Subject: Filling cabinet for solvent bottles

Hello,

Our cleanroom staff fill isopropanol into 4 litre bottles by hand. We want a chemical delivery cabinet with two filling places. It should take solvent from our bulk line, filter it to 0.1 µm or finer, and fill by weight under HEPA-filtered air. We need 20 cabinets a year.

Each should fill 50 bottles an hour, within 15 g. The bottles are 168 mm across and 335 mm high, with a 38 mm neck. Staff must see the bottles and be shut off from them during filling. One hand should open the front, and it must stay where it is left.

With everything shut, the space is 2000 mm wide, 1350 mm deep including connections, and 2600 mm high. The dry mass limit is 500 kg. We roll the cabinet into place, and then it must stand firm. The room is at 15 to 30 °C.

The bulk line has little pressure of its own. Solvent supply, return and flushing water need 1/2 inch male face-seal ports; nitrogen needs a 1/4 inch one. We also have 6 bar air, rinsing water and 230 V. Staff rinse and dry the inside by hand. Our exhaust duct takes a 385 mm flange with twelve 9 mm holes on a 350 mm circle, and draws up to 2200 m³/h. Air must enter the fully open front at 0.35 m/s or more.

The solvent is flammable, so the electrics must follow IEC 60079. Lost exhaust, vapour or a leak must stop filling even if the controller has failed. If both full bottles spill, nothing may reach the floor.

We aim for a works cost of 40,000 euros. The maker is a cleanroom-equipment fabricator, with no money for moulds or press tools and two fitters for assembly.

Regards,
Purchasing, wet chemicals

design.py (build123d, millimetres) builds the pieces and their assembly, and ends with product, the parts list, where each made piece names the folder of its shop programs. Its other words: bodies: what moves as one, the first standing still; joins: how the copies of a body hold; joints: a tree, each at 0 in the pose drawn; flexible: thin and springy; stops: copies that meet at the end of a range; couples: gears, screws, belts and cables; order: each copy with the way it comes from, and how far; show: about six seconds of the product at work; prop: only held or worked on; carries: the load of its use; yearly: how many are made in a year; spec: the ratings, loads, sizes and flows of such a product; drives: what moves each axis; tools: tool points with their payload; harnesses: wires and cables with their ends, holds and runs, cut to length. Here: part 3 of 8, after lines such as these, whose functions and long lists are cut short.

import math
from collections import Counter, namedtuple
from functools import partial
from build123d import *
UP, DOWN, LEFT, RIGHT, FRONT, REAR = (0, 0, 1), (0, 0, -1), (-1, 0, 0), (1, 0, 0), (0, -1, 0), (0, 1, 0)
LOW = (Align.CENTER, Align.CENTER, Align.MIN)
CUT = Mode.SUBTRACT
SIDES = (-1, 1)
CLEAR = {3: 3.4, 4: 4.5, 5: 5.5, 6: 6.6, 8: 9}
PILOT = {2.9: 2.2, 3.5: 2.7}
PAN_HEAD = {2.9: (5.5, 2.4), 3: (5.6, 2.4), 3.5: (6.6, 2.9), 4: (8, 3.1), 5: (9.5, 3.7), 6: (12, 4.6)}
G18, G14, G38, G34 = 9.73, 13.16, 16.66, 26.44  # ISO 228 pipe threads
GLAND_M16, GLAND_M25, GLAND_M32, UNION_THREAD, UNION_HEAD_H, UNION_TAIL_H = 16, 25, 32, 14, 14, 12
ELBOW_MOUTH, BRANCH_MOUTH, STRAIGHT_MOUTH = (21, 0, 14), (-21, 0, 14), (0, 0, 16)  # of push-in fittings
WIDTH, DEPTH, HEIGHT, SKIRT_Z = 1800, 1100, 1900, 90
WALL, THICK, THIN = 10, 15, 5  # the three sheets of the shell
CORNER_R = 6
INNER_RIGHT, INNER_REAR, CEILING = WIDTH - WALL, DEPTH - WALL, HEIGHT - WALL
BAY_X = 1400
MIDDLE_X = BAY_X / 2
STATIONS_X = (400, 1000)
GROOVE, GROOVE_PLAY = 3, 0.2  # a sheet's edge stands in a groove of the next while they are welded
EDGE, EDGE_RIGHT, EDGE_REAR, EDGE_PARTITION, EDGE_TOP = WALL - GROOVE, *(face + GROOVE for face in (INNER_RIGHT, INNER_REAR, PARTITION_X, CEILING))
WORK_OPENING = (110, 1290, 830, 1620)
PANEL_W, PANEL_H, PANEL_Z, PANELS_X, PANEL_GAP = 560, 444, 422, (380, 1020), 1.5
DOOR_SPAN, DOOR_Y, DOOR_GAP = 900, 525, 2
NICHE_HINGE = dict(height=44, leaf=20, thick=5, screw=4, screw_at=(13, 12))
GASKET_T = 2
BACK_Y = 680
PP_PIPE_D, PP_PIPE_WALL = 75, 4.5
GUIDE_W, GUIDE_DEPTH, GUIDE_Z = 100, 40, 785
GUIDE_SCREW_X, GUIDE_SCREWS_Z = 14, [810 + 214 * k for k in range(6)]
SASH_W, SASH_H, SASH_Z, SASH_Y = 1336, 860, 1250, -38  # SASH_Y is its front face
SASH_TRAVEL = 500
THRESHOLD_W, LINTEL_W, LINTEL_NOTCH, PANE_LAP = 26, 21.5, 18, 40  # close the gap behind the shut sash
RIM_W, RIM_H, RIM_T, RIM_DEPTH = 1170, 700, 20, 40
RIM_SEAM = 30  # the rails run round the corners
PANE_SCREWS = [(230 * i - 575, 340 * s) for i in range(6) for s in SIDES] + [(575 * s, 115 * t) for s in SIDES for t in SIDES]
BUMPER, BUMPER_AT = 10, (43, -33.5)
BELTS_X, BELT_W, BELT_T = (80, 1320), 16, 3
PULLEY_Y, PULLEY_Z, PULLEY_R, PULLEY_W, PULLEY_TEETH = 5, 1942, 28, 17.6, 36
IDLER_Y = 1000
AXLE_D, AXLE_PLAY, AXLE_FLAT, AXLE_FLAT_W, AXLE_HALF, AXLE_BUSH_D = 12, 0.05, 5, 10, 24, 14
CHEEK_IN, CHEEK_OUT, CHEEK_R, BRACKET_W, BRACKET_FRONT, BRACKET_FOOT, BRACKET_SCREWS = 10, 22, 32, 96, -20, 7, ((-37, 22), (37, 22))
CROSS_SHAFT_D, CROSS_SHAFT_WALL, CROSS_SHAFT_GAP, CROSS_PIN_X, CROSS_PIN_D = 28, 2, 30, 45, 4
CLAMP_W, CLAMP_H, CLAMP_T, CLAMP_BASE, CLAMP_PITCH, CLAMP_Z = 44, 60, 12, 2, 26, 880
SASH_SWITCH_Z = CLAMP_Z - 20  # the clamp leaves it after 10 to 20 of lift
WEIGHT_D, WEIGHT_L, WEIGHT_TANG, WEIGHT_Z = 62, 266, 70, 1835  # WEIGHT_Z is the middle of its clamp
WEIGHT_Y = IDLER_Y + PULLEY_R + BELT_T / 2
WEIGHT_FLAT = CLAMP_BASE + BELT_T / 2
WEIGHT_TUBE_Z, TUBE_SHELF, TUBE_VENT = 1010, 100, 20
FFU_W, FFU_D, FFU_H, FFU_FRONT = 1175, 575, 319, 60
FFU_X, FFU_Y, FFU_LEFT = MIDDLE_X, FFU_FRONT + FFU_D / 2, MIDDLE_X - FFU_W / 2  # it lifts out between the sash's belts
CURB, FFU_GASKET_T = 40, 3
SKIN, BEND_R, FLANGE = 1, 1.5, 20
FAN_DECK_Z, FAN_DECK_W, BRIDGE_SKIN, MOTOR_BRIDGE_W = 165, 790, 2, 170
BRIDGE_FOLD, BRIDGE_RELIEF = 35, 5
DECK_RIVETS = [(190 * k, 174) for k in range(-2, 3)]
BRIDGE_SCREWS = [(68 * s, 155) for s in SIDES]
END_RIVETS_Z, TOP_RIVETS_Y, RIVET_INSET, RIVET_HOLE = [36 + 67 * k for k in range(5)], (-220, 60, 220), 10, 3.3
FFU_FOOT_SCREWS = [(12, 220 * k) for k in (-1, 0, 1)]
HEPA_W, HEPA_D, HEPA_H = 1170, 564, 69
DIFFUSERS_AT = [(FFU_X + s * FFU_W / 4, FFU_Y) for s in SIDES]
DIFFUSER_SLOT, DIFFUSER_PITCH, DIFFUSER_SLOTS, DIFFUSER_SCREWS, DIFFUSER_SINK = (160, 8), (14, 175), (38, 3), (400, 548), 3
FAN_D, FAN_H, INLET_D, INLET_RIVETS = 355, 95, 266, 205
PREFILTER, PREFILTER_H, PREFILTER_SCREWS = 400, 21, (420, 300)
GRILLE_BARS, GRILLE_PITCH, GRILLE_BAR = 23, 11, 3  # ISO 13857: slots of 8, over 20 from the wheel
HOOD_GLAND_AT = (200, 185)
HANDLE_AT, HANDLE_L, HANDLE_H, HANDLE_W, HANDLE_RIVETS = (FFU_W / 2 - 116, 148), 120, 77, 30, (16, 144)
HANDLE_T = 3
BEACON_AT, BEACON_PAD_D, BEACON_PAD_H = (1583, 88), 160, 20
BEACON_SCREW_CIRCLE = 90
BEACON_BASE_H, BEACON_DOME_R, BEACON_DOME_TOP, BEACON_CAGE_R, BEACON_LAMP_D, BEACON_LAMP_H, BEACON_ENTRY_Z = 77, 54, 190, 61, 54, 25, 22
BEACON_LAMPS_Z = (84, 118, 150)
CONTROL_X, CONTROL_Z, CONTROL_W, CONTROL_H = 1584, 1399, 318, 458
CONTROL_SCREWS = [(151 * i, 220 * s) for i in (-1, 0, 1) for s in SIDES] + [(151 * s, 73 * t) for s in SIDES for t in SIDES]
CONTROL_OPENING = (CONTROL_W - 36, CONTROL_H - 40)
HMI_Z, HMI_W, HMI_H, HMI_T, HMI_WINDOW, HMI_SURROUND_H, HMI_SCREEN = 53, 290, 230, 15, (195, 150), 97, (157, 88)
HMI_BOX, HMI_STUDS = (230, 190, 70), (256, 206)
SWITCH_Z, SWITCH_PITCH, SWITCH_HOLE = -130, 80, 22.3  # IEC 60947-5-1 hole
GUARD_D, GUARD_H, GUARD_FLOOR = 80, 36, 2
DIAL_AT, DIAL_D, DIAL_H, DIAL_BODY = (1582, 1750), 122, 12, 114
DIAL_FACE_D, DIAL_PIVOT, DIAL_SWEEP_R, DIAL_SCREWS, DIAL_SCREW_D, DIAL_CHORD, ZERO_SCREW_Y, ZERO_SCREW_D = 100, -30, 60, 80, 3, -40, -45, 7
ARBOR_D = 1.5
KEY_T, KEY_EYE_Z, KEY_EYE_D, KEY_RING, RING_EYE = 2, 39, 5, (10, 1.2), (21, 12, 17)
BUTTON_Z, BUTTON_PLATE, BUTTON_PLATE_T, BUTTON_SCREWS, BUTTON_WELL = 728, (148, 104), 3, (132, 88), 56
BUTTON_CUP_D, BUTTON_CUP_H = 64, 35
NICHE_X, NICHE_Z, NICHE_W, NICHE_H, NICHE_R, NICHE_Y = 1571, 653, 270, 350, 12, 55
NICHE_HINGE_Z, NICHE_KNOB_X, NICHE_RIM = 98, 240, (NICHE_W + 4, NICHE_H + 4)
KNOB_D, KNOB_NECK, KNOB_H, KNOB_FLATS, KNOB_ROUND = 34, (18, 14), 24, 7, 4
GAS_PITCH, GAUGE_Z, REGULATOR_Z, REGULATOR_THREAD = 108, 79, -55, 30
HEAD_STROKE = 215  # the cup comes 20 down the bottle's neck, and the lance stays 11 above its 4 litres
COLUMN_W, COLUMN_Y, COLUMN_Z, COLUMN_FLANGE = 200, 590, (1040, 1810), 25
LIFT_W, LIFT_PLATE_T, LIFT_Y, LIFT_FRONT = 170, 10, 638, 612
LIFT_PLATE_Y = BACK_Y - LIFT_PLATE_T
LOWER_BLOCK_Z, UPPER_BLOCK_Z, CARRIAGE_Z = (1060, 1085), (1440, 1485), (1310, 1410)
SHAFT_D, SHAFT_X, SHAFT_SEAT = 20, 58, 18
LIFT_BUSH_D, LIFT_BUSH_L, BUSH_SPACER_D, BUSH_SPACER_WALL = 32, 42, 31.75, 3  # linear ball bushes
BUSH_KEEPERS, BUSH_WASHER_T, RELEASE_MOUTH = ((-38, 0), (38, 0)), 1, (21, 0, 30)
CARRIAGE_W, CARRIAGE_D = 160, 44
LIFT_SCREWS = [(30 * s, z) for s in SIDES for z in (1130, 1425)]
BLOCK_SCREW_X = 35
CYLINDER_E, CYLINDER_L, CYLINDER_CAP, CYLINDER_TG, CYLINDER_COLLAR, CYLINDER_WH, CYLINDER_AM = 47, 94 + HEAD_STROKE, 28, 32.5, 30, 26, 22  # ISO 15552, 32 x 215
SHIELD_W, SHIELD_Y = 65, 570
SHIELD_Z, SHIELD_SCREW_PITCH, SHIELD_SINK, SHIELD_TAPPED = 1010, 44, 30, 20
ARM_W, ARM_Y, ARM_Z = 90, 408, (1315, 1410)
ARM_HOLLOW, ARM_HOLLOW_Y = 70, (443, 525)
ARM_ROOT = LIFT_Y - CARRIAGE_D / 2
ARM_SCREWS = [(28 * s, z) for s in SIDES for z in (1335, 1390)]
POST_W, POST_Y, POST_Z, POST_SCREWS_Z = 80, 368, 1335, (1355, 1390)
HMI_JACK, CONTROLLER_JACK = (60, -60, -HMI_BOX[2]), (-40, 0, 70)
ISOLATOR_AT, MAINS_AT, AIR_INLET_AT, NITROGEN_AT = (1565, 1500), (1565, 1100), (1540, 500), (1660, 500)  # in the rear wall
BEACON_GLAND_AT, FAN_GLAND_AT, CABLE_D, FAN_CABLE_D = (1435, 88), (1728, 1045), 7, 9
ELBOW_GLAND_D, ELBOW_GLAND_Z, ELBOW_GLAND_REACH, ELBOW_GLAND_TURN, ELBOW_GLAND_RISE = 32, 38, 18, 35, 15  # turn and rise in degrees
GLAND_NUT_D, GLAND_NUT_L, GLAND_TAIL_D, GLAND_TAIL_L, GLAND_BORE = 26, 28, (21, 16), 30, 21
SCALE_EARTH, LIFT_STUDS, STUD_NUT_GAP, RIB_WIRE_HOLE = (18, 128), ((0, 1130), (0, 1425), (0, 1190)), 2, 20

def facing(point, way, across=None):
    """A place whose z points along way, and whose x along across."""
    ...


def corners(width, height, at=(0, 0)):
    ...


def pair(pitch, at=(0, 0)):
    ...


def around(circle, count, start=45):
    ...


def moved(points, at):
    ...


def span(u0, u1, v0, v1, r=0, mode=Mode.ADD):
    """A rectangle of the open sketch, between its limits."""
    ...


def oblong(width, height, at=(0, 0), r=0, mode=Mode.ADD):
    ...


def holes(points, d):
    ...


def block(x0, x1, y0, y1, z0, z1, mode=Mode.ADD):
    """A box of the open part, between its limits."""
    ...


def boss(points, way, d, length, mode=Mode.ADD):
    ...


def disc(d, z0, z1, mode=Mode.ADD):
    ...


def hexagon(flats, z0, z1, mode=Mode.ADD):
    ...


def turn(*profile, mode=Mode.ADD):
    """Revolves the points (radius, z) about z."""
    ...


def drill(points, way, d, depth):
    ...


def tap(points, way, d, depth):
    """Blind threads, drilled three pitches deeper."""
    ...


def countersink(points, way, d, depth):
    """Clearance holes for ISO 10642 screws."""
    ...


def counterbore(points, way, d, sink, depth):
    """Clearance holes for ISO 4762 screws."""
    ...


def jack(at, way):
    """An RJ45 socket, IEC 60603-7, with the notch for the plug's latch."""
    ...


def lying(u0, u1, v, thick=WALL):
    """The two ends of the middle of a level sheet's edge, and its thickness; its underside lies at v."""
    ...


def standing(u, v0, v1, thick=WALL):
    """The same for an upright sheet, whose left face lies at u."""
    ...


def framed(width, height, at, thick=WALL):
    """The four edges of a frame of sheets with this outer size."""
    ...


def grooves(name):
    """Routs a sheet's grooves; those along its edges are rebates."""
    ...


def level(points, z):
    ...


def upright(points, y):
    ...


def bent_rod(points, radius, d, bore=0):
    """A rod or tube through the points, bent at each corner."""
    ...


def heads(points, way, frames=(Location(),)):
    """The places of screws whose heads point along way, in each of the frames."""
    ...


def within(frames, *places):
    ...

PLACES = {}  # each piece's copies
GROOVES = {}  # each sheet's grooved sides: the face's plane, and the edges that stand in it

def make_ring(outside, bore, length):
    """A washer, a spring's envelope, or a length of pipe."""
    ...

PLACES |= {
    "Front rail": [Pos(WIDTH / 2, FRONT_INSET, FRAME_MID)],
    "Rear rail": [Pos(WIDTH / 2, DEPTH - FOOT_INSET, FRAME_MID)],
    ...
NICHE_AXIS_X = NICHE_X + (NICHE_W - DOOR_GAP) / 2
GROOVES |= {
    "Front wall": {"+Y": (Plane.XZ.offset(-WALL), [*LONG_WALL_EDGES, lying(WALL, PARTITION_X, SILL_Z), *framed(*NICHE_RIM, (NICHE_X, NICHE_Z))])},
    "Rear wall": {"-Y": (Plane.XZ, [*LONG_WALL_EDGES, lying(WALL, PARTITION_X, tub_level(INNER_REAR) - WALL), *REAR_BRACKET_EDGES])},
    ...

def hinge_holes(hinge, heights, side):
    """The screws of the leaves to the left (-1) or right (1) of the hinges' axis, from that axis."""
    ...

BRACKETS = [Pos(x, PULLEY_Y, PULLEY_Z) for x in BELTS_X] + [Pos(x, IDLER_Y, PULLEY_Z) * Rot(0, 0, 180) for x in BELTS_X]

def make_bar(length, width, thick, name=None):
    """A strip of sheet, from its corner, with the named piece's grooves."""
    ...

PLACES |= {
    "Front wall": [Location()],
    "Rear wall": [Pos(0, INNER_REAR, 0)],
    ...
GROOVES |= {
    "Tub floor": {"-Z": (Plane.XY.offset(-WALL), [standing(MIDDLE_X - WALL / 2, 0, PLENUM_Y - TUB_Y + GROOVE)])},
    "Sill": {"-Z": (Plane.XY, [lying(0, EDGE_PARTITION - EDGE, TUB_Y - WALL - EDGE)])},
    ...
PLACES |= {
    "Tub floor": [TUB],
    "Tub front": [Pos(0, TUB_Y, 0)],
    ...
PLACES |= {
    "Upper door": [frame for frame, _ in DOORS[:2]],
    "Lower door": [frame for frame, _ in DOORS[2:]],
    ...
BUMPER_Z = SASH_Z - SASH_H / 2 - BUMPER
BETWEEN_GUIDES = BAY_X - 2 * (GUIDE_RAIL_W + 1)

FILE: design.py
def make_counterweight():
    top = WEIGHT_TANG / 2
    with BuildPart() as weight:
        disc(WEIGHT_D, -top - WEIGHT_L, top)
        chamfer(weight.edges().group_by(Axis.Z)[0], 3)
        block(-WEIGHT_D, WEIGHT_D, -WEIGHT_D, WEIGHT_FLAT, -top, top, CUT)
        block(-WEIGHT_D, WEIGHT_D, WEIGHT_FLAT + WALL, WEIGHT_D, -top, top, CUT)
        countersink(upright(pair(CLAMP_PITCH), WEIGHT_FLAT + WALL), FRONT, 5, WALL)
    return weight.part


def make_weight_tube():
    return make_ring(PP_PIPE_D, PP_PIPE_D - 2 * PP_PIPE_WALL, HEIGHT - WEIGHT_TUBE_Z + GROOVE)


def make_tube_shelf():
    with BuildPart() as shelf:
        with BuildSketch():
            span(-TUBE_SHELF / 2, TUBE_SHELF / 2, -TUBE_SHELF / 2, EDGE_REAR - WEIGHT_Y)
            holes([(0, 0)], TUBE_VENT)
        extrude(amount=-WALL)
        disc(PP_PIPE_D + GROOVE_PLAY, -GROOVE, 0, CUT)
    return shelf.part


SASH = facing((MIDDLE_X, SASH_Y, SASH_Z), FRONT, RIGHT)
WEIGHTS = [Pos(x, WEIGHT_Y, WEIGHT_Z) for x in BELTS_X]
CLAMPS = [Pos(x, SASH_Y + WALL, CLAMP_Z) for x in BELTS_X] + within(WEIGHTS, Pos(0, WEIGHT_FLAT) * Rot(0, 0, 180))
PULLEYS = [facing((x, y, PULLEY_Z), way, UP) for y in (PULLEY_Y, IDLER_Y) for x, way in zip(BELTS_X, (RIGHT, LEFT))]
PLACES |= {
    "Left guide": [Location()],
    "Right guide": [Pos(BAY_X, 0, 0)],
    "Guide cover": [Pos(BAY_X * k, -GUIDE_DEPTH - WALL / 2) * Rot(0, 0, 180 * k) for k in (0, 1)],
    "Guide screw": heads([(x, -GUIDE_DEPTH - WALL, z) for x in (GUIDE_SCREW_X, BAY_X - GUIDE_SCREW_X) for z in GUIDE_SCREWS_Z], FRONT),
    "Sash bumper": [Pos(x, BUMPER_AT[1], BUMPER_Z) for x in (BUMPER_AT[0], BAY_X - BUMPER_AT[0])],
    "Sash stop": [facing((x - CLAMP_W / 2, 0, CLAMP_Z + CLAMP_H / 2 + SASH_TRAVEL), FRONT, RIGHT) for x in BELTS_X],
    "Threshold": [Pos(MIDDLE_X - BETWEEN_GUIDES / 2, -THRESHOLD_W, WORK_OPENING[2] - WALL)],
    "Lintel": [Pos(MIDDLE_X, 0, WORK_OPENING[3])],
    "Sash switch": [facing((BELTS_X[1], WALL, SASH_SWITCH_Z), REAR)],
    "Sash plate": [SASH],
    "Rim rail": [SASH * Rot(0, 0, a) * Pos(0, RIM_H / 2) for a in (0, 180)],
    "Rim stile": [SASH * Rot(0, 0, a) * Pos(-RIM_W / 2, RIM_SEAM - RIM_H / 2) for a in (0, 180)],
    "Pane": [SASH * Pos(0, 0, -WALL - THIN)],
    "Pane screw": heads(level(PANE_SCREWS, -WALL - THIN), DOWN, [SASH]),
    "Belt clamp": CLAMPS,
    "Clamp screw": heads(upright(pair(CLAMP_PITCH), -WALL), FRONT, CLAMPS),
    "Sash belt": BRACKETS[:2],
    "Pulley bracket": BRACKETS,
    "Bracket screw": heads(level(BRACKET_SCREWS, HEIGHT - PULLEY_Z + BRACKET_FOOT), UP, BRACKETS),
    "Axle bush": within(BRACKETS, facing((-CHEEK_IN, 0, 0), RIGHT), facing((CHEEK_IN, 0, 0), LEFT)),
    "Pulley": PULLEYS,
    "Pulley set screw": heads([(AXLE_FLAT + 16, 0, 0)], RIGHT, PULLEYS),
    "Drive axle": PULLEYS[:2],
    "Idler axle": PULLEYS[2:],
    "Cross shaft": [facing((MIDDLE_X, PULLEY_Y, PULLEY_Z), RIGHT, UP)],
    "Cross pin": heads([(-CROSS_SHAFT_D / 2, 0, CROSS_PIN_X)], RIGHT, PULLEYS[:2]),
    "Counterweight": WEIGHTS,
    "Weight tube": [Pos(x, WEIGHT_Y, WEIGHT_TUBE_Z - GROOVE) for x in BELTS_X],
    "Tube shelf": [Pos(x, WEIGHT_Y, WEIGHT_TUBE_Z) for x in BELTS_X],
}


# ---------------------------------------------------------------- Fan filter unit, bought whole, and its curb


def channel(plane, width, web, legs, thick, length):
    """A sheet folded to a U: its web's outer face lies at web, and its legs end at legs."""
    way = math.copysign(1, legs - web)
    with BuildSketch(plane) as section:
        span(-width / 2, width / 2, web, legs + 20 * way, max(BEND_R, thick) + thick)
        span(thick - width / 2, width / 2 - thick, web + way * thick, legs + 20 * way, max(BEND_R, thick), CUT)
        span(-width, width, legs, legs + 40 * way, mode=CUT)
    extrude(section.sketch, length / 2, both=True)


def zed(plane, height, top, foot, thick, radius, length):
    """A sheet folded to a Z: the web rises just left of the origin, the top flange points left and the foot right."""
    with BuildSketch(plane) as section:
        Polygon((-thick, 0), (foot, 0), (foot, thick), (0, thick), (0, height), (-top, height), (-top, height - thick), (-thick, height - thick), align=None)
        for r, bends in ((radius, ((0, thick), (-thick, height - thick))), (radius + thick, ((-thick, 0), (0, height)))):
            fillet([section.vertices().sort_by_distance((*at, 0))[0] for at in bends], r)
    extrude(section.sketch, length / 2, both=True)


def make_long_curb():
    return make_bar(FFU_W - CURB, CURB, CURB)


def make_end_curb():
    with BuildPart() as curb:
        block(-CURB / 2, CURB / 2, -(FFU_D + CURB) / 2, (FFU_D + CURB) / 2, 0, CURB)
        tap(level(FFU_FOOT_SCREWS, CURB), DOWN, 5, 14)
    return curb.part


def make_fan_gasket():
    with BuildPart() as gasket:
        with BuildSketch():
            oblong(FFU_W + CURB, FFU_D + CURB)
            oblong(FFU_W - CURB, FFU_D - CURB, mode=CUT)
            holes([(s * (FFU_W / 2 + x), y) for s in SIDES for x, y in FFU_FOOT_SCREWS], CLEAR[5])
        extrude(amount=FFU_GASKET_T)
    return gasket.part


END_RIVETS = [(s * (FFU_W / 2 - RIVET_INSET), z) for s in SIDES for z in END_RIVETS_Z]
TOP_RIVETS = [(s * (FFU_W / 2 - RIVET_INSET), y) for s in SIDES for y in TOP_RIVETS_Y]
HOOD_RIVETS = TOP_RIVETS + corners(INLET_RIVETS, INLET_RIVETS)
HANDLES_AT = [(s * HANDLE_AT[0], s * HANDLE_AT[1]) for s in SIDES]


def make_fan_hood():
    with BuildPart() as hood:
        channel(Plane.YZ, FFU_D, FFU_H, 0, SKIN, FFU_W)
        drill(upright(END_RIVETS + DECK_RIVETS, -FFU_D / 2), REAR, RIVET_HOLE, FFU_D)
        drill(upright(BRIDGE_SCREWS, -FFU_D / 2), REAR, CLEAR[5], FFU_D)
        with BuildSketch(Plane.XY.offset(FFU_H)):  # the inlet's bars keep fingers from the wheel
            Circle(INLET_D / 2)
            with GridLocations(GRILLE_PITCH, 1, GRILLE_BARS, 1):
                Rectangle(GRILLE_BAR, INLET_D, mode=CUT)
            Rectangle(INLET_D, 2 * GRILLE_BAR, mode=CUT)
        extrude(amount=-SKIN, mode=CUT)
        drill(level(HOOD_RIVETS, FFU_H), DOWN, RIVET_HOLE, SKIN)
        drill(level(corners(*PREFILTER_SCREWS), FFU_H), DOWN, PILOT[3.5], SKIN)
        for at in HANDLES_AT:
            drill(level(corners(*HANDLE_RIVETS, at), FFU_H), DOWN, RIVET_HOLE, SKIN)
    return hood.part


def hood_end():
    relief = 4
    with BuildPart() as end:
        zed(Plane.XZ, FFU_H - SKIN, FLANGE, FLANGE, SKIN, BEND_R, FFU_D - 2 * SKIN - 2 * relief)
        channel(Plane((0, 0, (FFU_H - SKIN) / 2), x_dir=FRONT, z_dir=UP), FFU_D - 2 * SKIN, 0, -FLANGE, SKIN, FFU_H - SKIN - 2 * relief)
        drill([(-RIVET_INSET, -FFU_D / 2, z) for z in END_RIVETS_Z], REAR, RIVET_HOLE, FFU_D)
        drill([(-RIVET_INSET, y, FFU_H) for y in TOP_RIVETS_Y], DOWN, RIVET_HOLE, 2 * SKIN)
        drill(level(FFU_FOOT_SCREWS, 0), UP, CLEAR[5], SKIN)
    return end.part


def make_right_hood_end():
    with BuildPart() as end:
        add(hood_end())
        drill([(0, *HOOD_GLAND_AT)], LEFT, GLAND_M16 + 0.2, SKIN)
    return end.part


def make_left_hood_end():
    with BuildPart() as end:
        add(hood_end())
        mirror(about=Plane.YZ, mode=Mode.REPLACE)
    return end.part


def make_filter_angle():
    with BuildPart() as angle:
        with BuildSketch(Plane.XZ):
            span(-2 * FLANGE, 0, -2 * FLANGE, SKIN, BEND_R + SKIN)
            span(-2 * FLANGE, -SKIN, -2 * FLANGE, 0, BEND_R, CUT)
            span(-FLANGE, 0, SKIN - FLANGE, SKIN, mode=Mode.INTERSECT)
        extrude(amount=HEPA_D / 2 - FLANGE, both=True)
    return angle.part


def make_fan_deck():
    with BuildPart() as deck:
        channel(Plane.YZ, FFU_D - 2 * SKIN, 0, FLANGE, SKIN, FAN_DECK_W)
        drill(upright(moved(DECK_RIVETS, (0, -FAN_DECK_Z)), -FFU_D / 2), REAR, RIVET_HOLE, FFU_D)
    return deck.part


def make_motor_bridge():
    with BuildPart() as bridge:
        channel(Plane.YZ, FFU_D - 2 * SKIN, 0, -FLANGE, BRIDGE_SKIN, MOTOR_BRIDGE_W)
        channel(Plane.XZ, MOTOR_BRIDGE_W + 2 * BRIDGE_RELIEF, 0, -BRIDGE_FOLD, BRIDGE_SKIN, FFU_D - 2 * SKIN - 2 * BRIDGE_RELIEF)  # folds along the span
        drill(upright(moved(BRIDGE_SCREWS, (0, -FAN_DECK_Z)), -FFU_D / 2), REAR, 5, FFU_D)
    return bridge.part


def make_fan_motor():
    with BuildPart() as stator:
        disc(100, 0, 30)
        disc(20, 30, 70)
    return stator.part


def make_fan_wheel():
    back = 30.3
    with BuildPart() as wheel:
        disc(FAN_D, back + FAN_H - 2, back + FAN_H)
        disc(INLET_D - 10, back, back + FAN_H, CUT)
        with BuildSketch(Plane.XY.offset(back)):
            with PolarLocations(0.4 * FAN_D, 7):
                Rectangle(90, 2.5, rotation=55)
        extrude(amount=FAN_H - 1)
        disc(FAN_D, back, back + 2.5)
        disc(102, back, back + 50)  # the motor's rotor
        disc(20.1, back, 70.3, CUT)
    return wheel.part


def make_inlet_ring():
    r = INLET_D / 2
    with BuildPart() as ring:
        turn((r, 0), (r + 22, 0), (r + 22, -SKIN), (r + 1, -SKIN), (r - 7, -10), (r - 9, -26), (r - 10, -26), (r - 8, -9.5))
        drill(level(corners(INLET_RIVETS, INLET_RIVETS), 0), DOWN, RIVET_HOLE, SKIN)
    return ring.part


def make_hepa_filter():
    with BuildPart() as panel:
        Box(HEPA_W, HEPA_D, HEPA_H, align=LOW)
        chamfer(panel.edges().group_by(Axis.Z)[-1], 1)
        Box(HEPA_W - 36, HEPA_D - 36, HEPA_H, align=LOW, mode=CUT)
        with Locations((0, 0, 10)):
            with GridLocations(40, 1, 28, 1):
                Box(2, HEPA_D - 36, HEPA_H - 20, align=LOW)  # the pleats
            Box(HEPA_W - 36, HEPA_D - 36, 3, align=LOW)
    return panel.part


def make_diffuser():
    """One half; it evens out the air, and keeps hands and splashes from the filter's paper."""
    with BuildPart() as diffuser:
        with BuildSketch():
            oblong(FFU_W / 2 - PANEL_GAP, FFU_D, r=CORNER_R)
            with GridLocations(*DIFFUSER_PITCH, *DIFFUSER_SLOTS):
                SlotOverall(*DIFFUSER_SLOT, rotation=90, mode=CUT)
        extrude(amount=WALL)
        drill(level(corners(*DIFFUSER_SCREWS), WALL), DOWN, CLEAR[4], WALL)
        drill(level(corners(*DIFFUSER_SCREWS), WALL), DOWN, PAN_HEAD[4][0] + 2, DIFFUSER_SINK)
    return diffuser.part


def make_prefilter():
    with BuildPart() as panel:
        Box(PREFILTER_SCREWS[0] + 16, PREFILTER, 1.5, align=LOW)
        Box(PREFILTER, PREFILTER, PREFILTER_H, align=LOW)
        with Locations((0, 0, 0), (0, 0, PREFILTER_H)):
            Box(PREFILTER - 30, PREFILTER - 30, 8, mode=CUT)
        drill(level(corners(*PREFILTER_SCREWS), 0), UP, 4, 1.5)
    return panel.part

def make_hood_handle():
    half, low, high = (HANDLE_L - HANDLE_T) / 2, HANDLE_T / 2, HANDLE_H - HANDLE_T / 2
    with BuildPart() as handle:
        with BuildSketch(Plane.YZ):
            with BuildLine():
                FilletPolyline((-half - FLANGE, low), (-half, low), (-half, high), (half, high), (half, low), (half + FLANGE, low), radius=1.5 * HANDLE_T)
            trace(line_width=HANDLE_T)
        extrude(amount=HANDLE_W / 2, both=True)
        drill(level(corners(*HANDLE_RIVETS), 0), UP, RIVET_HOLE, HANDLE_T)
    return handle.part


FFU = Pos(FFU_X, FFU_Y, HEIGHT + CURB + FFU_GASKET_T)
FFU_ENDS = [FFU * Rot(0, 0, a) * Pos(FFU_W / 2, 0) for a in (180, 0)]
FAN = FFU * Pos(0, 0, FAN_DECK_Z + SKIN)
HOOD_GLAND = FFU_ENDS[1] * facing((0, *HOOD_GLAND_AT), RIGHT)
HANDLES = [FFU * Pos(*at, FFU_H) for at in HANDLES_AT]
DIFFUSERS = [facing((*at, CEILING), DOWN, RIGHT) for at in DIFFUSERS_AT]
PLACES |= {
    "Long curb": [Pos(FFU_LEFT + CURB / 2, y - CURB / 2, HEIGHT) for y in (FFU_FRONT, FFU_FRONT + FFU_D)],
    "End curb": within(FFU_ENDS, Pos(0, 0, -CURB - FFU_GASKET_T)),
    "Fan gasket": [FFU * Pos(0, 0, -FFU_GASKET_T)],
    "Diffuser": DIFFUSERS,
    "Diffuser screw": heads(level(corners(*DIFFUSER_SCREWS), WALL - DIFFUSER_SINK), UP, DIFFUSERS),
    "HEPA filter": [FFU],
    "Fan hood": [FFU],
    "Left hood end": [FFU * Pos(-FFU_W / 2, 0)],
    "Right hood end": [FFU * Pos(FFU_W / 2, 0)],
    "Hood gland": [HOOD_GLAND],
    "Hood gland nut": heads([(0, 0, -SKIN)], DOWN, [HOOD_GLAND]),
    "Filter angle": within(FFU_ENDS, Pos(-SKIN, 0, HEPA_H)),
    "Hood screw": heads(level(FFU_FOOT_SCREWS, SKIN), UP, FFU_ENDS),
    "Fan deck": [FFU * Pos(0, 0, FAN_DECK_Z)],
    "Motor bridge": [FFU * Pos(0, 0, FAN_DECK_Z)],
    "Side rivet": heads(upright(END_RIVETS + DECK_RIVETS, -FFU_D / 2), FRONT, [FFU, FFU * Rot(0, 0, 180)]),
    "Bridge screw": heads(upright(BRIDGE_SCREWS, -FFU_D / 2), FRONT, [FFU, FFU * Rot(0, 0, 180)]),
    "Top rivet": heads(level(HOOD_RIVETS, FFU_H), UP, [FFU]),
    "Fan motor": [FAN],
    "Fan wheel": [FAN],
    "Inlet ring": [FFU * Pos(0, 0, FFU_H - SKIN)],
    "Prefilter": [FFU * Pos(0, 0, FFU_H)],
    "Hood handle": HANDLES,
    "Handle rivet": heads(level(corners(*HANDLE_RIVETS), HANDLE_T), UP, HANDLES),
    "Prefilter screw": heads(level(corners(*PREFILTER_SCREWS), FFU_H + 1.5), UP, [FFU]),
}


# ---------------------------------------------------------------- Beacon


def make_beacon_pad():
    with BuildPart() as pad:
        with BuildSketch():
            Circle(BEACON_PAD_D / 2)
            holes(around(BEACON_SCREW_CIRCLE, 3, 90), CLEAR[5])
        extrude(amount=BEACON_PAD_H)
    return pad.part


def make_beacon_base():
    with BuildPart() as base:
        turn((0, 0), (64, 0), (64, 4), (61, 6), (61, 38), (70, 44), (70, BEACON_BASE_H - 3), (67, BEACON_BASE_H), (0, BEACON_BASE_H))
        drill(level(around(143, 24), 44), UP, 6, BEACON_BASE_H)  # flutes of the lock ring
        boss([(-70, 0, BEACON_ENTRY_Z)], RIGHT, 36, 140)  # cable entries
        drill([(70, 0, BEACON_ENTRY_Z)], LEFT, 24, 4)
        drill(level(around(BEACON_SCREW_CIRCLE, 3, 90), 0), UP, 5, 14)
    return base.part


def make_beacon_dome():
    with BuildPart() as dome:
        with BuildSketch(Plane.XZ):
            for wall, mode in ((0, Mode.ADD), (4, CUT)):
                span(wall - BEACON_DOME_R, BEACON_DOME_R - wall, 0, BEACON_DOME_TOP - wall, 46 - wall, mode)
            span(0, BEACON_DOME_R, BEACON_BASE_H, BEACON_DOME_TOP, mode=Mode.INTERSECT)
        revolve(axis=Axis.Z)
    return dome.part


def make_beacon_cage():
    top = BEACON_DOME_TOP + 8
    with BuildPart() as cage:
        for x, y in around(2 * BEACON_CAGE_R, 6, 40):
            bent_rod([(x, y, BEACON_BASE_H), (x, y, top), (x / 8, y / 8, top)], 50, 3)
        disc(24, top - 2, top + 2)
        turn((BEACON_CAGE_R - 2, 112), (BEACON_CAGE_R + 2, 112), (BEACON_CAGE_R + 2, 115), (BEACON_CAGE_R - 2, 115))
    return cage.part


def make_beacon_core():
    with BuildPart() as core:
        disc(BEACON_LAMP_D - 2, BEACON_BASE_H, BEACON_LAMPS_Z[-1])
        for z in BEACON_LAMPS_Z:
            disc(BEACON_LAMP_D, z, z + BEACON_LAMP_H, CUT)
        disc(20, BEACON_BASE_H, BEACON_LAMPS_Z[-1] + BEACON_LAMP_H)
    return core.part


def make_beacon_lamp():
    return make_ring(BEACON_LAMP_D, 20, BEACON_LAMP_H)


GLAND_OUTLET = Pos(0, 0, ELBOW_GLAND_Z) * Rot(0, 90 - ELBOW_GLAND_RISE, 0) * Pos(0, 0, ELBOW_GLAND_REACH)
GLAND_SCREW = Pos(0, 0, ELBOW_GLAND_Z) * Rot(-55, 0, 0) * Pos(0, 0, ELBOW_GLAND_D / 2 - 0.5)


def make_elbow_gland():
    """M25; the cable leaves over x. A screw shuts its two halves."""
    with BuildPart() as gland:
        disc(ELBOW_GLAND_D, 0, ELBOW_GLAND_Z + ELBOW_GLAND_D / 2)
        fillet(gland.edges().group_by(Axis.Z)[-1], ELBOW_GLAND_D / 2 - 1)
        hexagon(ELBOW_GLAND_D + 2, 0, 8)
        disc(GLAND_M25, -WALL, 0)
        with Locations(GLAND_OUTLET):
            disc(GLAND_M25, -ELBOW_GLAND_REACH, 0)
            disc(GLAND_BORE - 1, -ELBOW_GLAND_REACH, 0, CUT)
        disc(GLAND_BORE, -WALL, ELBOW_GLAND_Z + 5, CUT)
        with Locations(GLAND_SCREW):
            disc(9, 0, 3, CUT)
            disc(4, -3, 0, CUT)
    return gland.part


def make_gland_nut():
    with BuildPart() as nut:
        disc(GLAND_NUT_D, 0, GLAND_NUT_L)
        fillet(nut.edges().group_by(Axis.Z)[-1], 2)
        hexagon(GLAND_NUT_D + 1, 3, GLAND_NUT_L / 2)
        disc(GLAND_BORE - 1, 0, GLAND_NUT_L - 4, CUT)
        disc(FAN_CABLE_D + 3, 0, GLAND_NUT_L, CUT)
    return nut.part


def make_gland_tail():
    """Grips the cable, and keeps it from kinking."""
    root, tip = GLAND_TAIL_D
    with BuildPart() as tail:
        turn((FAN_CABLE_D / 2, 0), (root / 2, 0), (tip / 2, GLAND_TAIL_L), (FAN_CABLE_D / 2, GLAND_TAIL_L))
    return tail.part


BEACON = Pos(*BEACON_AT, HEIGHT + BEACON_PAD_H)
ELBOW_GLAND = facing((*FAN_GLAND_AT, HEIGHT), UP, LEFT) * Rot(0, 0, ELBOW_GLAND_TURN)
GLAND_NUT = ELBOW_GLAND * GLAND_OUTLET * Rot(0, 0, 30)
PLACES |= {
    "Beacon pad": [Pos(*BEACON_AT, HEIGHT)],
    "Beacon base": [BEACON],
    "Beacon dome": [BEACON],
    "Beacon cage": [BEACON],
    "Beacon core": [BEACON],
    **{f"Beacon {colour} lamp": [BEACON * Pos(0, 0, z)] for colour, z in zip(("green", "amber", "red"), BEACON_LAMPS_Z)},
    "Beacon screw": heads(level(moved(around(BEACON_SCREW_CIRCLE, 3, 90), BEACON_AT), CEILING), DOWN),
    "Elbow gland": [ELBOW_GLAND],
    "Elbow gland screw": [ELBOW_GLAND * GLAND_SCREW],
    "Elbow gland nut": [GLAND_NUT],
    "Elbow gland tail": [GLAND_NUT * Pos(0, 0, GLAND_NUT_L)],
}


# ---------------------------------------------------------------- Controls; z points out of the panel


def make_control_plate():
    with BuildPart() as plate:
        with BuildSketch():
            oblong(CONTROL_W, CONTROL_H, r=CORNER_R)
            holes(CONTROL_SCREWS, CLEAR[5])
            oblong(HMI_BOX[0] + 4, HMI_BOX[1] + 4, (0, HMI_Z), 4, CUT)
            holes(corners(*HMI_STUDS, (0, HMI_Z)), CLEAR[5])
            holes([(k * SWITCH_PITCH, SWITCH_Z) for k in (-1, 0, 1)], SWITCH_HOLE)
        extrude(amount=-THIN)
    return plate.part


def make_control_gasket():
    with BuildPart() as gasket:
        with BuildSketch():
            oblong(CONTROL_W, CONTROL_H, r=CORNER_R)
            oblong(*CONTROL_OPENING, r=CORNER_R, mode=CUT)
            holes(CONTROL_SCREWS, CLEAR[5])
        extrude(amount=GASKET_T)
    return gasket.part


def make_touch_panel():
    with BuildPart() as case:
        Box(HMI_W, HMI_H, HMI_T, align=LOW)
        fillet(case.edges().filter_by(Axis.Z), 4)
        chamfer(case.edges().group_by(Axis.Z)[-1], 1)
        with Locations((0, 0, HMI_T)):
            Box(*HMI_WINDOW, 8, mode=CUT)
        with Locations((0, 0, -HMI_BOX[2])):
            Box(*HMI_BOX, align=LOW)
        boss(level(corners(*HMI_STUDS), 0), DOWN, 5, 14)
        jack(HMI_JACK, UP)
    return case.part


def make_screen_layer(size, opening=None):
    with BuildPart() as layer:
        with BuildSketch():
            Rectangle(*size)
            if opening:
                Rectangle(*opening, mode=CUT)
        extrude(amount=1)
    return layer.part


def make_switch_body(collar_d, collar_h, bore):
    """The fixed part of a 22 mm operator."""
    with BuildPart() as body:
        disc(collar_d, 0, collar_h)
        fillet(body.edges().group_by(Axis.Z)[-1], 1.5)
        disc(22, -18, 0)
        disc(bore + 0.2, 2, collar_h, CUT)
    return body.part


def make_contact_block():
    """Screws onto an operator from behind and draws it against the panel."""
    with BuildPart() as contacts:
        disc(30, -16, 0)
        block(-15, 15, -19, 19, -42, -16)
        disc(22, -15, 0, CUT)
        with Locations(*level(corners(12, 38), -34)):
            Box(4.5, 12, 4.5, mode=CUT)  # terminals
    return contacts.part


def make_mushroom(stem_from, head_from, top):
    with BuildPart() as head:
        disc(40, head_from, top)
        fillet(head.edges().group_by(Axis.Z)[-1], (top - head_from) / 2)
        disc(18, stem_from, head_from)
    return head.part


def make_stop_guard():
    r = GUARD_D / 2
    with BuildPart() as guard:
        turn((SWITCH_HOLE / 2, 0), (r, 0), (r, 14), (r - 3, GUARD_H), (r - 9, GUARD_H), (r - 10, GUARD_FLOOR), (SWITCH_HOLE / 2, GUARD_FLOOR))
        with BuildSketch(Plane.YZ):  # room for the fingers that turn the head
            span(-17, 17, 16, 60, 8)
        extrude(amount=r, both=True, mode=CUT)
    return guard.part


def make_key_switch_body():
    x, y, z = RING_EYE
    with BuildPart() as body:
        add(make_switch_body(38, 14, 18))
        block(x / 2, x, y - 4, y + 4, 0, 4)
        with BuildSketch(Plane.YZ.offset(x)):  # the eye for the spare key's ring
            span(y - 4, y + 4, 0, z + 4, 1)
            holes([(y, z)], KEY_EYE_D)
        extrude(amount=KEY_T / 2, both=True)
    return body.part


def make_spare_key():
    """The origin lies in its eye."""
    with BuildPart() as key:
        with BuildSketch(Plane.YZ):
            span(-4, 4, -36, -13, 2)
            span(-12, 12, -16, 6, 9)
            holes([(0, 0)], KEY_EYE_D)
        extrude(amount=KEY_T / 2, both=True)
    return key.part


def make_key():
    with BuildPart() as key:
        disc(18, 2, 17)  # the lock's barrel
        with Locations((0, 0, KEY_EYE_Z)):
            add(make_spare_key())
    return key.part


def make_selector_grip():
    with BuildPart() as grip:
        disc(18, 2, 14.2)
        disc(32, 14.2, 19)
        with BuildSketch(Plane.XY.offset(19)):
            span(-6, 6, -32, 15, 5)
        extrude(amount=12)
    return grip.part


def make_button_plate():
    with BuildPart() as plate:
        with BuildSketch():
            oblong(*BUTTON_PLATE, r=CORNER_R)
            holes([(0, 0)], BUTTON_WELL)
            holes(corners(*BUTTON_SCREWS), CLEAR[4])
        extrude(amount=BUTTON_PLATE_T)
    return plate.part


def make_button_cup():
    with BuildPart() as cup:
        disc(BUTTON_CUP_D, -BUTTON_CUP_H, 0)
        disc(BUTTON_WELL, THIN - BUTTON_CUP_H, 0, CUT)
        disc(SWITCH_HOLE, -BUTTON_CUP_H, 0, CUT)
    return cup.part


def make_dial_case():
    r = DIAL_D / 2
    with BuildPart() as case:
        turn((0, -42), (DIAL_BODY / 2, -42), (DIAL_BODY / 2, 0), (r, 0), (r, DIAL_H - 4), (r - 4, DIAL_H), (DIAL_FACE_D / 2, DIAL_H), (DIAL_FACE_D / 2, 1), (0, 1))
        boss(level(pair(44), -42), DOWN, 6, 12)  # hose nipples
        boss(level(pair(DIAL_SCREWS), 1), UP, DIAL_SCREW_D, 1)  # the face's screws
        boss(level(pair(DIAL_SCREWS), 2), UP, *PAN_HEAD[DIAL_SCREW_D])
        boss([(0, ZERO_SCREW_Y, 0)], UP, ZERO_SCREW_D, DIAL_H)
        with Locations((0, ZERO_SCREW_Y, DIAL_H), *level(pair(DIAL_SCREWS), 2 + PAN_HEAD[DIAL_SCREW_D][1])):
            Box(ZERO_SCREW_D + 1, 1, 2, mode=CUT)
    return case.part


def make_scale_face(d, pivot, radius, sweep_angle, ticks):
    """An instrument's face, with its ticks on an arc about the pivot."""
    with BuildPart() as face:
        disc(d, 0, 1)
        with Locations((0, pivot, 1)):
            with PolarLocations(radius, ticks, 90 - sweep_angle / 2, sweep_angle, endpoint=True):
                Box(d / 12, 0.7, 0.6, mode=CUT)
        boss([(0, pivot, 1)], UP, ARBOR_D, 2)
    return face.part


def make_dial_face():
    with BuildPart() as face:
        add(make_scale_face(DIAL_FACE_D, DIAL_PIVOT, DIAL_SWEEP_R, 70, 21))
        block(-DIAL_D / 2, DIAL_D / 2, -DIAL_D / 2, DIAL_CHORD, 0, 1, CUT)
        drill(level(pair(DIAL_SCREWS), 0), UP, DIAL_SCREW_D, 1)
    return face.part


def make_pointer(length):
    with BuildPart() as pointer:
        disc(length / 8 + 2, 0, 2)
        block(-0.6, 0.6, -length / 6, length, 1, 1.6)
        disc(ARBOR_D, 0, 2, CUT)
    return pointer.part


def make_lens(d):
    with BuildPart() as lens:
        disc(d, 0, 1.5)
    return lens.part


def make_dial_lens():
    with BuildPart() as lens:
        add(make_lens(DIAL_FACE_D))
        drill([(0, ZERO_SCREW_Y, 0)], UP, ZERO_SCREW_D, DIAL_H)
    return lens.part


def make_gauge_case():
    with BuildPart() as case:
        turn((0, -44), (6, -44), (6, -26), (21, -26), (21, 0), (26, 0), (26, 5), (24, 7), (19, 7), (19, 6.5), (20, 6.5), (20, 5), (19, 5), (19, 2), (20, 2), (20, 1), (0, 1))
    return case.part


def make_regulator_body():
    with BuildPart() as body:
        block(-22, 22, -22, 22, -THIN - 48, -THIN)
        disc(REGULATOR_THREAD, -THIN, 12)
        disc(12, 12, 30)
        boss([(0, -36, -THIN - 30)], REAR, 15, 72)  # push-in ports
        boss([(0, 0, -THIN - 48)], DOWN, 12, 12)  # gauge port
        drill([(0, -36, -THIN - 30)], REAR, 5, 72)
    return body.part


def make_regulator_knob():
    with BuildPart() as knob:
        turn((6.05, 12.2), (20, 12.2), (19, 41), (16, 44), (0, 44), (0, 30), (6.05, 30))
        drill(level(around(42, 10), 20), UP, 6, 30)
    return knob.part


NICHE_STILE_L, NICHE_RIM_DEPTH = NICHE_RIM[1] - 2 * WALL, NICHE_Y + THIN - EDGE
GROOVES |= {
    "Niche rail": {"+Y": (Plane.XZ.offset(-WALL), [lying(EDGE, NICHE_RIM[0] - EDGE, 0, THIN)])},
    "Niche stile": {"+X": (Plane.YZ.offset(WALL), [lying(0, NICHE_STILE_L, 0, THIN)])},
    "Niche door": {"+Y": (Plane.XZ.offset(-NICHE_HINGE["thick"] - WALL), framed(*NICHE_RIM, (NICHE_AXIS_X - NICHE_X, 0), WALL + DOOR_GAP))},
}


def make_niche_back():
    with BuildPart() as back:
        with BuildSketch():
            oblong(*[size - 2 * EDGE for size in NICHE_RIM])
            holes(pair(GAS_PITCH, (0, GAUGE_Z)), 42.5)
            holes(pair(GAS_PITCH, (0, REGULATOR_Z)), REGULATOR_THREAD + 0.5)
        extrude(amount=-THIN)
    return back.part


def make_niche_rail():
    return make_bar(NICHE_RIM[0], WALL, NICHE_RIM_DEPTH, "Niche rail")


def make_niche_stile():
    return make_bar(WALL, NICHE_STILE_L, NICHE_RIM_DEPTH, "Niche stile")


def make_niche_door():
    half = NICHE_H / 2 - DOOR_GAP
    with BuildPart() as door:
        with BuildSketch(Plane.XZ.offset(-NICHE_HINGE["thick"])):
            span(DOOR_GAP / 2, NICHE_W - 1.5 * DOOR_GAP, -half, half, NICHE_R - DOOR_GAP)
            holes(hinge_holes(NICHE_HINGE, (-NICHE_HINGE_Z, NICHE_HINGE_Z), 1), NICHE_HINGE["screw"])
            holes([(NICHE_KNOB_X, 0)], CLEAR[5])
        extrude(amount=-WALL)
        grooves("Niche door")
    return door.part


def make_niche_knob(has_flats=True):
    with BuildPart() as knob:
        disc(KNOB_D, KNOB_NECK[1], KNOB_H)
        fillet(knob.edges().group_by(Axis.Z)[-1], KNOB_ROUND)
        if has_flats:
            with BuildSketch() as grip:
                RegularPolygon(KNOB_D / 2, KNOB_FLATS, rotation=90)
                fillet(grip.vertices(), KNOB_ROUND)
            extrude(amount=KNOB_H, mode=Mode.INTERSECT)
        disc(KNOB_NECK[0], 0, KNOB_NECK[1])
        tap([(0, 0, 0)], UP, 5, 12)
    return knob.part


CONTROL = facing((CONTROL_X, -THIN - GASKET_T, CONTROL_Z), FRONT, RIGHT)
HMI = CONTROL * Pos(0, HMI_Z)
STOP, KEY, SELECTOR = (CONTROL * Pos(k * SWITCH_PITCH, SWITCH_Z) for k in (-1, 0, 1))
KEY_RING_DROP = (KEY_RING[0] + KEY_EYE_D) / 2 - 0.1
RING = KEY * Pos(RING_EYE) * Pos(0, -KEY_RING_DROP)
BUTTONS = [facing((x, 0, BUTTON_Z), FRONT, RIGHT) for x in STATIONS_X]
BUTTON_SEATS = within(BUTTONS, Pos(0, 0, THIN - BUTTON_CUP_H))
ISOLATOR = facing((ISOLATOR_AT[0], DEPTH, ISOLATOR_AT[1]), REAR, LEFT)
DIAL = facing((DIAL_AT[0], 0, DIAL_AT[1]), FRONT, RIGHT)
NICHE = facing((NICHE_X, NICHE_Y, NICHE_Z), FRONT, RIGHT)
NICHE_DOOR = facing((NICHE_AXIS_X, -NICHE_HINGE["thick"], NICHE_Z), DOWN, LEFT)
NICHE_HINGES = [NICHE_DOOR * Pos(0, 0, s * NICHE_HINGE_Z) for s in SIDES]
GAUGES = [NICHE * Pos(*at) for at in pair(GAS_PITCH, (0, GAUGE_Z))]
REGULATORS = [NICHE * Pos(*at) for at in pair(GAS_PITCH, (0, REGULATOR_Z))]
PLACES |= {
    "Control plate": [CONTROL],
    "Control gasket": [CONTROL * Pos(0, 0, -THIN - GASKET_T)],
    "Control plate screw": heads(level(CONTROL_SCREWS, 0), UP, [CONTROL]),
    "Touch panel": [HMI],
    "Touch panel mask": [HMI * Pos(0, 0, HMI_T - 4)],
    "Touch panel surround": [HMI * Pos(0, 0, HMI_T - 3)],
    "Touch panel screen": [HMI * Pos(0, 0, HMI_T - 3)],
    "Touch panel plate": [HMI * Pos(107, -95, HMI_T)],
    "Touch panel nut": heads(level(corners(*HMI_STUDS), -THIN), DOWN, [HMI]),
    "Stop guard": [STOP],
    "Stop button body": [STOP * Pos(0, 0, GUARD_FLOOR)],
    "Stop button head": [STOP * Pos(0, 0, GUARD_FLOOR)],
    "Key switch body": [KEY],
    "Key": [KEY],
    "Key ring": [RING],
    "Spare key": [RING * facing((0, -KEY_RING_DROP, 0), REAR, RIGHT)],
    "Selector body": [SELECTOR],
    "Selector grip": [SELECTOR * Rot(0, 0, -45)],
    "Isolator body": [ISOLATOR],
    "Isolator grip": [ISOLATOR],
    "Contact block": within([STOP, KEY, SELECTOR, *BUTTON_SEATS], Pos(0, 0, -THIN)),
    "Isolator contacts": [ISOLATOR * Pos(0, 0, -WALL)],
    "Button plate": BUTTONS,
    "Button cup": BUTTONS,
    "Button plate screw": heads(level(corners(*BUTTON_SCREWS), BUTTON_PLATE_T), UP, BUTTONS),
    "Start button body": BUTTON_SEATS,
    "Start button head": BUTTON_SEATS,
    "Dial case": [DIAL],
    "Dial face": [DIAL * Pos(0, 0, 1)],
    "Dial pointer": [DIAL * Pos(0, DIAL_PIVOT, 2) * Rot(0, 0, 35)],
    "Dial lens": [DIAL * Pos(0, 0, DIAL_H - 3)],
    "Dial ring": [DIAL * Pos(0, 0, -WALL - 8)],
    "Niche back": [NICHE],
    "Niche rail": [NICHE * Rot(0, 0, a) * Pos(-NICHE_RIM[0] / 2, -NICHE_RIM[1] / 2, -THIN) for a in (0, 180)],
    "Niche stile": [NICHE * Rot(0, 0, a) * Pos(-NICHE_RIM[0] / 2, -NICHE_STILE_L / 2, -THIN) for a in (0, 180)],
    "Niche door": [NICHE_DOOR],
    "Niche knob": heads([(NICHE_KNOB_X, NICHE_HINGE["thick"], 0)], FRONT, [NICHE_DOOR]),
    "Niche knob screw": heads([(NICHE_KNOB_X, NICHE_HINGE["thick"] + WALL, 0)], REAR, [NICHE_DOOR]),
    "Niche wall leaf": NICHE_HINGES,
    "Niche door leaf": NICHE_HINGES,
    "Niche wall screw": heads(upright(hinge_holes(NICHE_HINGE, [0], -1), 0), FRONT, NICHE_HINGES),
    "Niche door screw": heads(upright(hinge_holes(NICHE_HINGE, [0], 1), 0), FRONT, NICHE_HINGES),
    "Gauge case": GAUGES,
    "Gauge face": within(GAUGES, Pos(0, 0, 1)),
    "Gauge pointer": within(GAUGES, Pos(0, 0, 2) * Rot(0, 0, 135)),
    "Gauge lens": within(GAUGES, Pos(0, 0, 5)),
    "Gauge ring": within(GAUGES, Pos(0, 0, -THIN - 6)),
    "Regulator body": REGULATORS,
    "Regulator nut": REGULATORS,
    "Regulator knob": REGULATORS,
}


# ---------------------------------------------------------------- Lifts
# The lifts' blocks and carriages have their origin on the cylinder's axis, at their own underside.

BLOCK_REAR = LIFT_PLATE_Y - LIFT_Y
BLOCK_SCREWS = [(s * BLOCK_SCREW_X, sum(z) / 2) for z in (LOWER_BLOCK_Z, UPPER_BLOCK_Z) for s in SIDES]
CYLINDER_PORTS_Z = (CYLINDER_CAP / 2, CYLINDER_L - CYLINDER_CAP / 2)
COLUMN_H, COLUMN_SIDE_W = COLUMN_Z[1] - COLUMN_Z[0], BACK_Y - COLUMN_Y - EDGE
GROOVES |= {
    "Arm": {"-Z": (Plane.XY, [lying(-SHIELD_W / 2, SHIELD_W / 2, SHIELD_Y - WALL / 2 - ARM_ROOT)])},
    "Column front": {"+Y": (Plane.XZ.offset(-WALL), framed(COLUMN_W, COLUMN_H, (0, COLUMN_H / 2)))},
    "Column side": {"+Z": (Plane.XY.offset(WALL), [standing(COLUMN_SIDE_W - WALL, 0, COLUMN_H)])},
}


def make_lift_plate():
    with BuildPart() as plate:
        with BuildSketch(Plane.XZ):
            span(-LIFT_W / 2, LIFT_W / 2, 0, UPPER_BLOCK_Z[1] - LOWER_BLOCK_Z[0], 3)
            holes(moved(LIFT_SCREWS, (0, -LOWER_BLOCK_Z[0])), CLEAR[8])
            holes(moved(LIFT_STUDS, (0, -LOWER_BLOCK_Z[0])), 5)
        extrude(amount=-LIFT_PLATE_T)
        countersink(upright(moved(BLOCK_SCREWS, (0, -LOWER_BLOCK_Z[0])), LIFT_PLATE_T), FRONT, 6, LIFT_PLATE_T)
    return plate.part


def shaft_block(high):
    block(-LIFT_W / 2, LIFT_W / 2, LIFT_FRONT - LIFT_Y, BLOCK_REAR, 0, high)
    tap(upright(pair(2 * BLOCK_SCREW_X, (0, high / 2)), BLOCK_REAR), FRONT, 6, 14)


def make_lower_block():
    high = LOWER_BLOCK_Z[1] - LOWER_BLOCK_Z[0]
    with BuildPart() as lower:
        shaft_block(high)
        drill(level(pair(2 * SHAFT_X), high), DOWN, SHAFT_D, SHAFT_SEAT)
    return lower.part


def make_upper_block():
    high = UPPER_BLOCK_Z[1] - UPPER_BLOCK_Z[0]
    with BuildPart() as upper:
        shaft_block(high)
        drill(level(pair(2 * SHAFT_X), 0), UP, SHAFT_D, SHAFT_SEAT)
        disc(CYLINDER_COLLAR, 0, high, CUT)
        counterbore(level(corners(CYLINDER_TG, CYLINDER_TG), 0), UP, 6, 7, high)
    return upper.part


def make_carriage():
    high = CARRIAGE_Z[1] - CARRIAGE_Z[0]
    with BuildPart() as carriage:
        with BuildSketch():
            oblong(CARRIAGE_W, CARRIAGE_D, r=3)
            holes(pair(2 * SHAFT_X), LIFT_BUSH_D)
        extrude(amount=high)
        tap([(0, 0, high)], DOWN, 10, 20)
        for z, way in ((0, UP), (high, DOWN)):
            tap(level(BUSH_KEEPERS, z), way, 4, 9)
        counterbore(upright(moved(ARM_SCREWS, (0, -CARRIAGE_Z[0])), CARRIAGE_D / 2), FRONT, 8, 9, CARRIAGE_D)
    return carriage.part


def make_bush_spacer():
    return make_ring(BUSH_SPACER_D, BUSH_SPACER_D - 2 * BUSH_SPACER_WALL, CARRIAGE_Z[1] - CARRIAGE_Z[0] - 2 * LIFT_BUSH_L - 0.3)


def make_cylinder_body():
    """The rod points down; the ports face right."""
    with BuildPart() as body:
        with Locations((0, 0, 0), (0, 0, CYLINDER_L - CYLINDER_CAP)):
            Box(CYLINDER_E, CYLINDER_E, CYLINDER_CAP, align=LOW)
        fillet(body.edges().filter_by(Axis.Z), 4.5)
        with BuildSketch(Plane.XY.offset(CYLINDER_CAP)):
            RectangleRounded(CYLINDER_E - 3, CYLINDER_E - 3, 5.5)
            with PolarLocations(CYLINDER_E / 2 - 1.5, 4):
                Rectangle(6, 5.2, mode=CUT)  # sensor slots
        extrude(amount=CYLINDER_L - 2 * CYLINDER_CAP)
        disc(CYLINDER_COLLAR - 0.1, -18, CYLINDER_L + 4)
        disc(32, CYLINDER_CAP, CYLINDER_L - CYLINDER_CAP, CUT)
        disc(12.2, -18, CYLINDER_CAP, CUT)
        drill(level(corners(CYLINDER_TG, CYLINDER_TG), 0), UP, 6, 16)
        drill([(CYLINDER_E / 2, 0, z) for z in CYLINDER_PORTS_Z], LEFT, G18, 10)
    return body.part


def make_cylinder_rod():
    with BuildPart() as rod:
        disc(31.8, CYLINDER_CAP + HEAD_STROKE, CYLINDER_L - CYLINDER_CAP)
        disc(12, -CYLINDER_WH, CYLINDER_L - CYLINDER_CAP)
        disc(10, -CYLINDER_WH - CYLINDER_AM, 0)
    return rod.part


COUPLING_H = UPPER_BLOCK_Z[1] - CYLINDER_WH - CARRIAGE_Z[1]


def make_rod_coupling():
    with BuildPart() as coupling:
        disc(10, -16, 0)
        hexagon(17, 0, 8)
        disc(24, 8, COUPLING_H)
        disc(10, COUPLING_H - CYLINDER_AM - 1, COUPLING_H, CUT)
    return coupling.part


def make_holding_valve():
    """Throttles the air that leaves under the piston, and shuts it in unless the release line is live."""
    with BuildPart() as valve:
        disc(G18, -6, 0)
        hexagon(13, 0, 5)
        disc(14, 5, 38)
        disc(8, 38, 48)  # the needle's knob
        boss([ELBOW_MOUTH], LEFT, 12, ELBOW_MOUTH[0])
        boss([RELEASE_MOUTH], LEFT, 9, RELEASE_MOUTH[0])
        disc(4.2, -6, 16, CUT)
        drill([ELBOW_MOUTH], LEFT, 4, ELBOW_MOUTH[0])
        drill([RELEASE_MOUTH], LEFT, 2.5, RELEASE_MOUTH[0])
    return valve.part


def make_reed_switch():
    with BuildPart() as switch:
        Box(5.2, 6, 28)
    return switch.part


def make_arm():
    length, high = ARM_ROOT - ARM_Y, ARM_Z[1] - ARM_Z[0]
    with BuildPart() as arm:
        block(-ARM_W / 2, ARM_W / 2, -length, 0, 0, high)
        with BuildSketch():
            span(WALL - ARM_W / 2, ARM_W / 2 - WALL, *[y - ARM_ROOT for y in ARM_HOLLOW_Y], 14)
        extrude(amount=ARM_HOLLOW, mode=CUT)
        grooves("Arm")
        tap(upright(moved(ARM_SCREWS, (0, -ARM_Z[0])), 0), FRONT, 8, 24)
        tap([(0, -length, z - ARM_Z[0]) for z in POST_SCREWS_Z], REAR, 8, 24)
        counterbore(level(pair(SHIELD_SCREW_PITCH, (0, SHIELD_Y - ARM_ROOT)), high), DOWN, 5, SHIELD_SINK, high)
    return arm.part


def make_splash_shield():
    """Hangs from the arm, between the bottle and the column's slot."""
    with BuildPart() as shield:
        with BuildSketch(Plane.XZ) as outline:
            span(-SHIELD_W / 2, SHIELD_W / 2, SHIELD_Z - ARM_Z[0], GROOVE)
            fillet(outline.vertices().group_by(Axis.Y)[0], CORNER_R)
        extrude(amount=WALL / 2, both=True)
        tap(level(pair(SHIELD_SCREW_PITCH), GROOVE), DOWN, 5, SHIELD_TAPPED)
    return shield.part
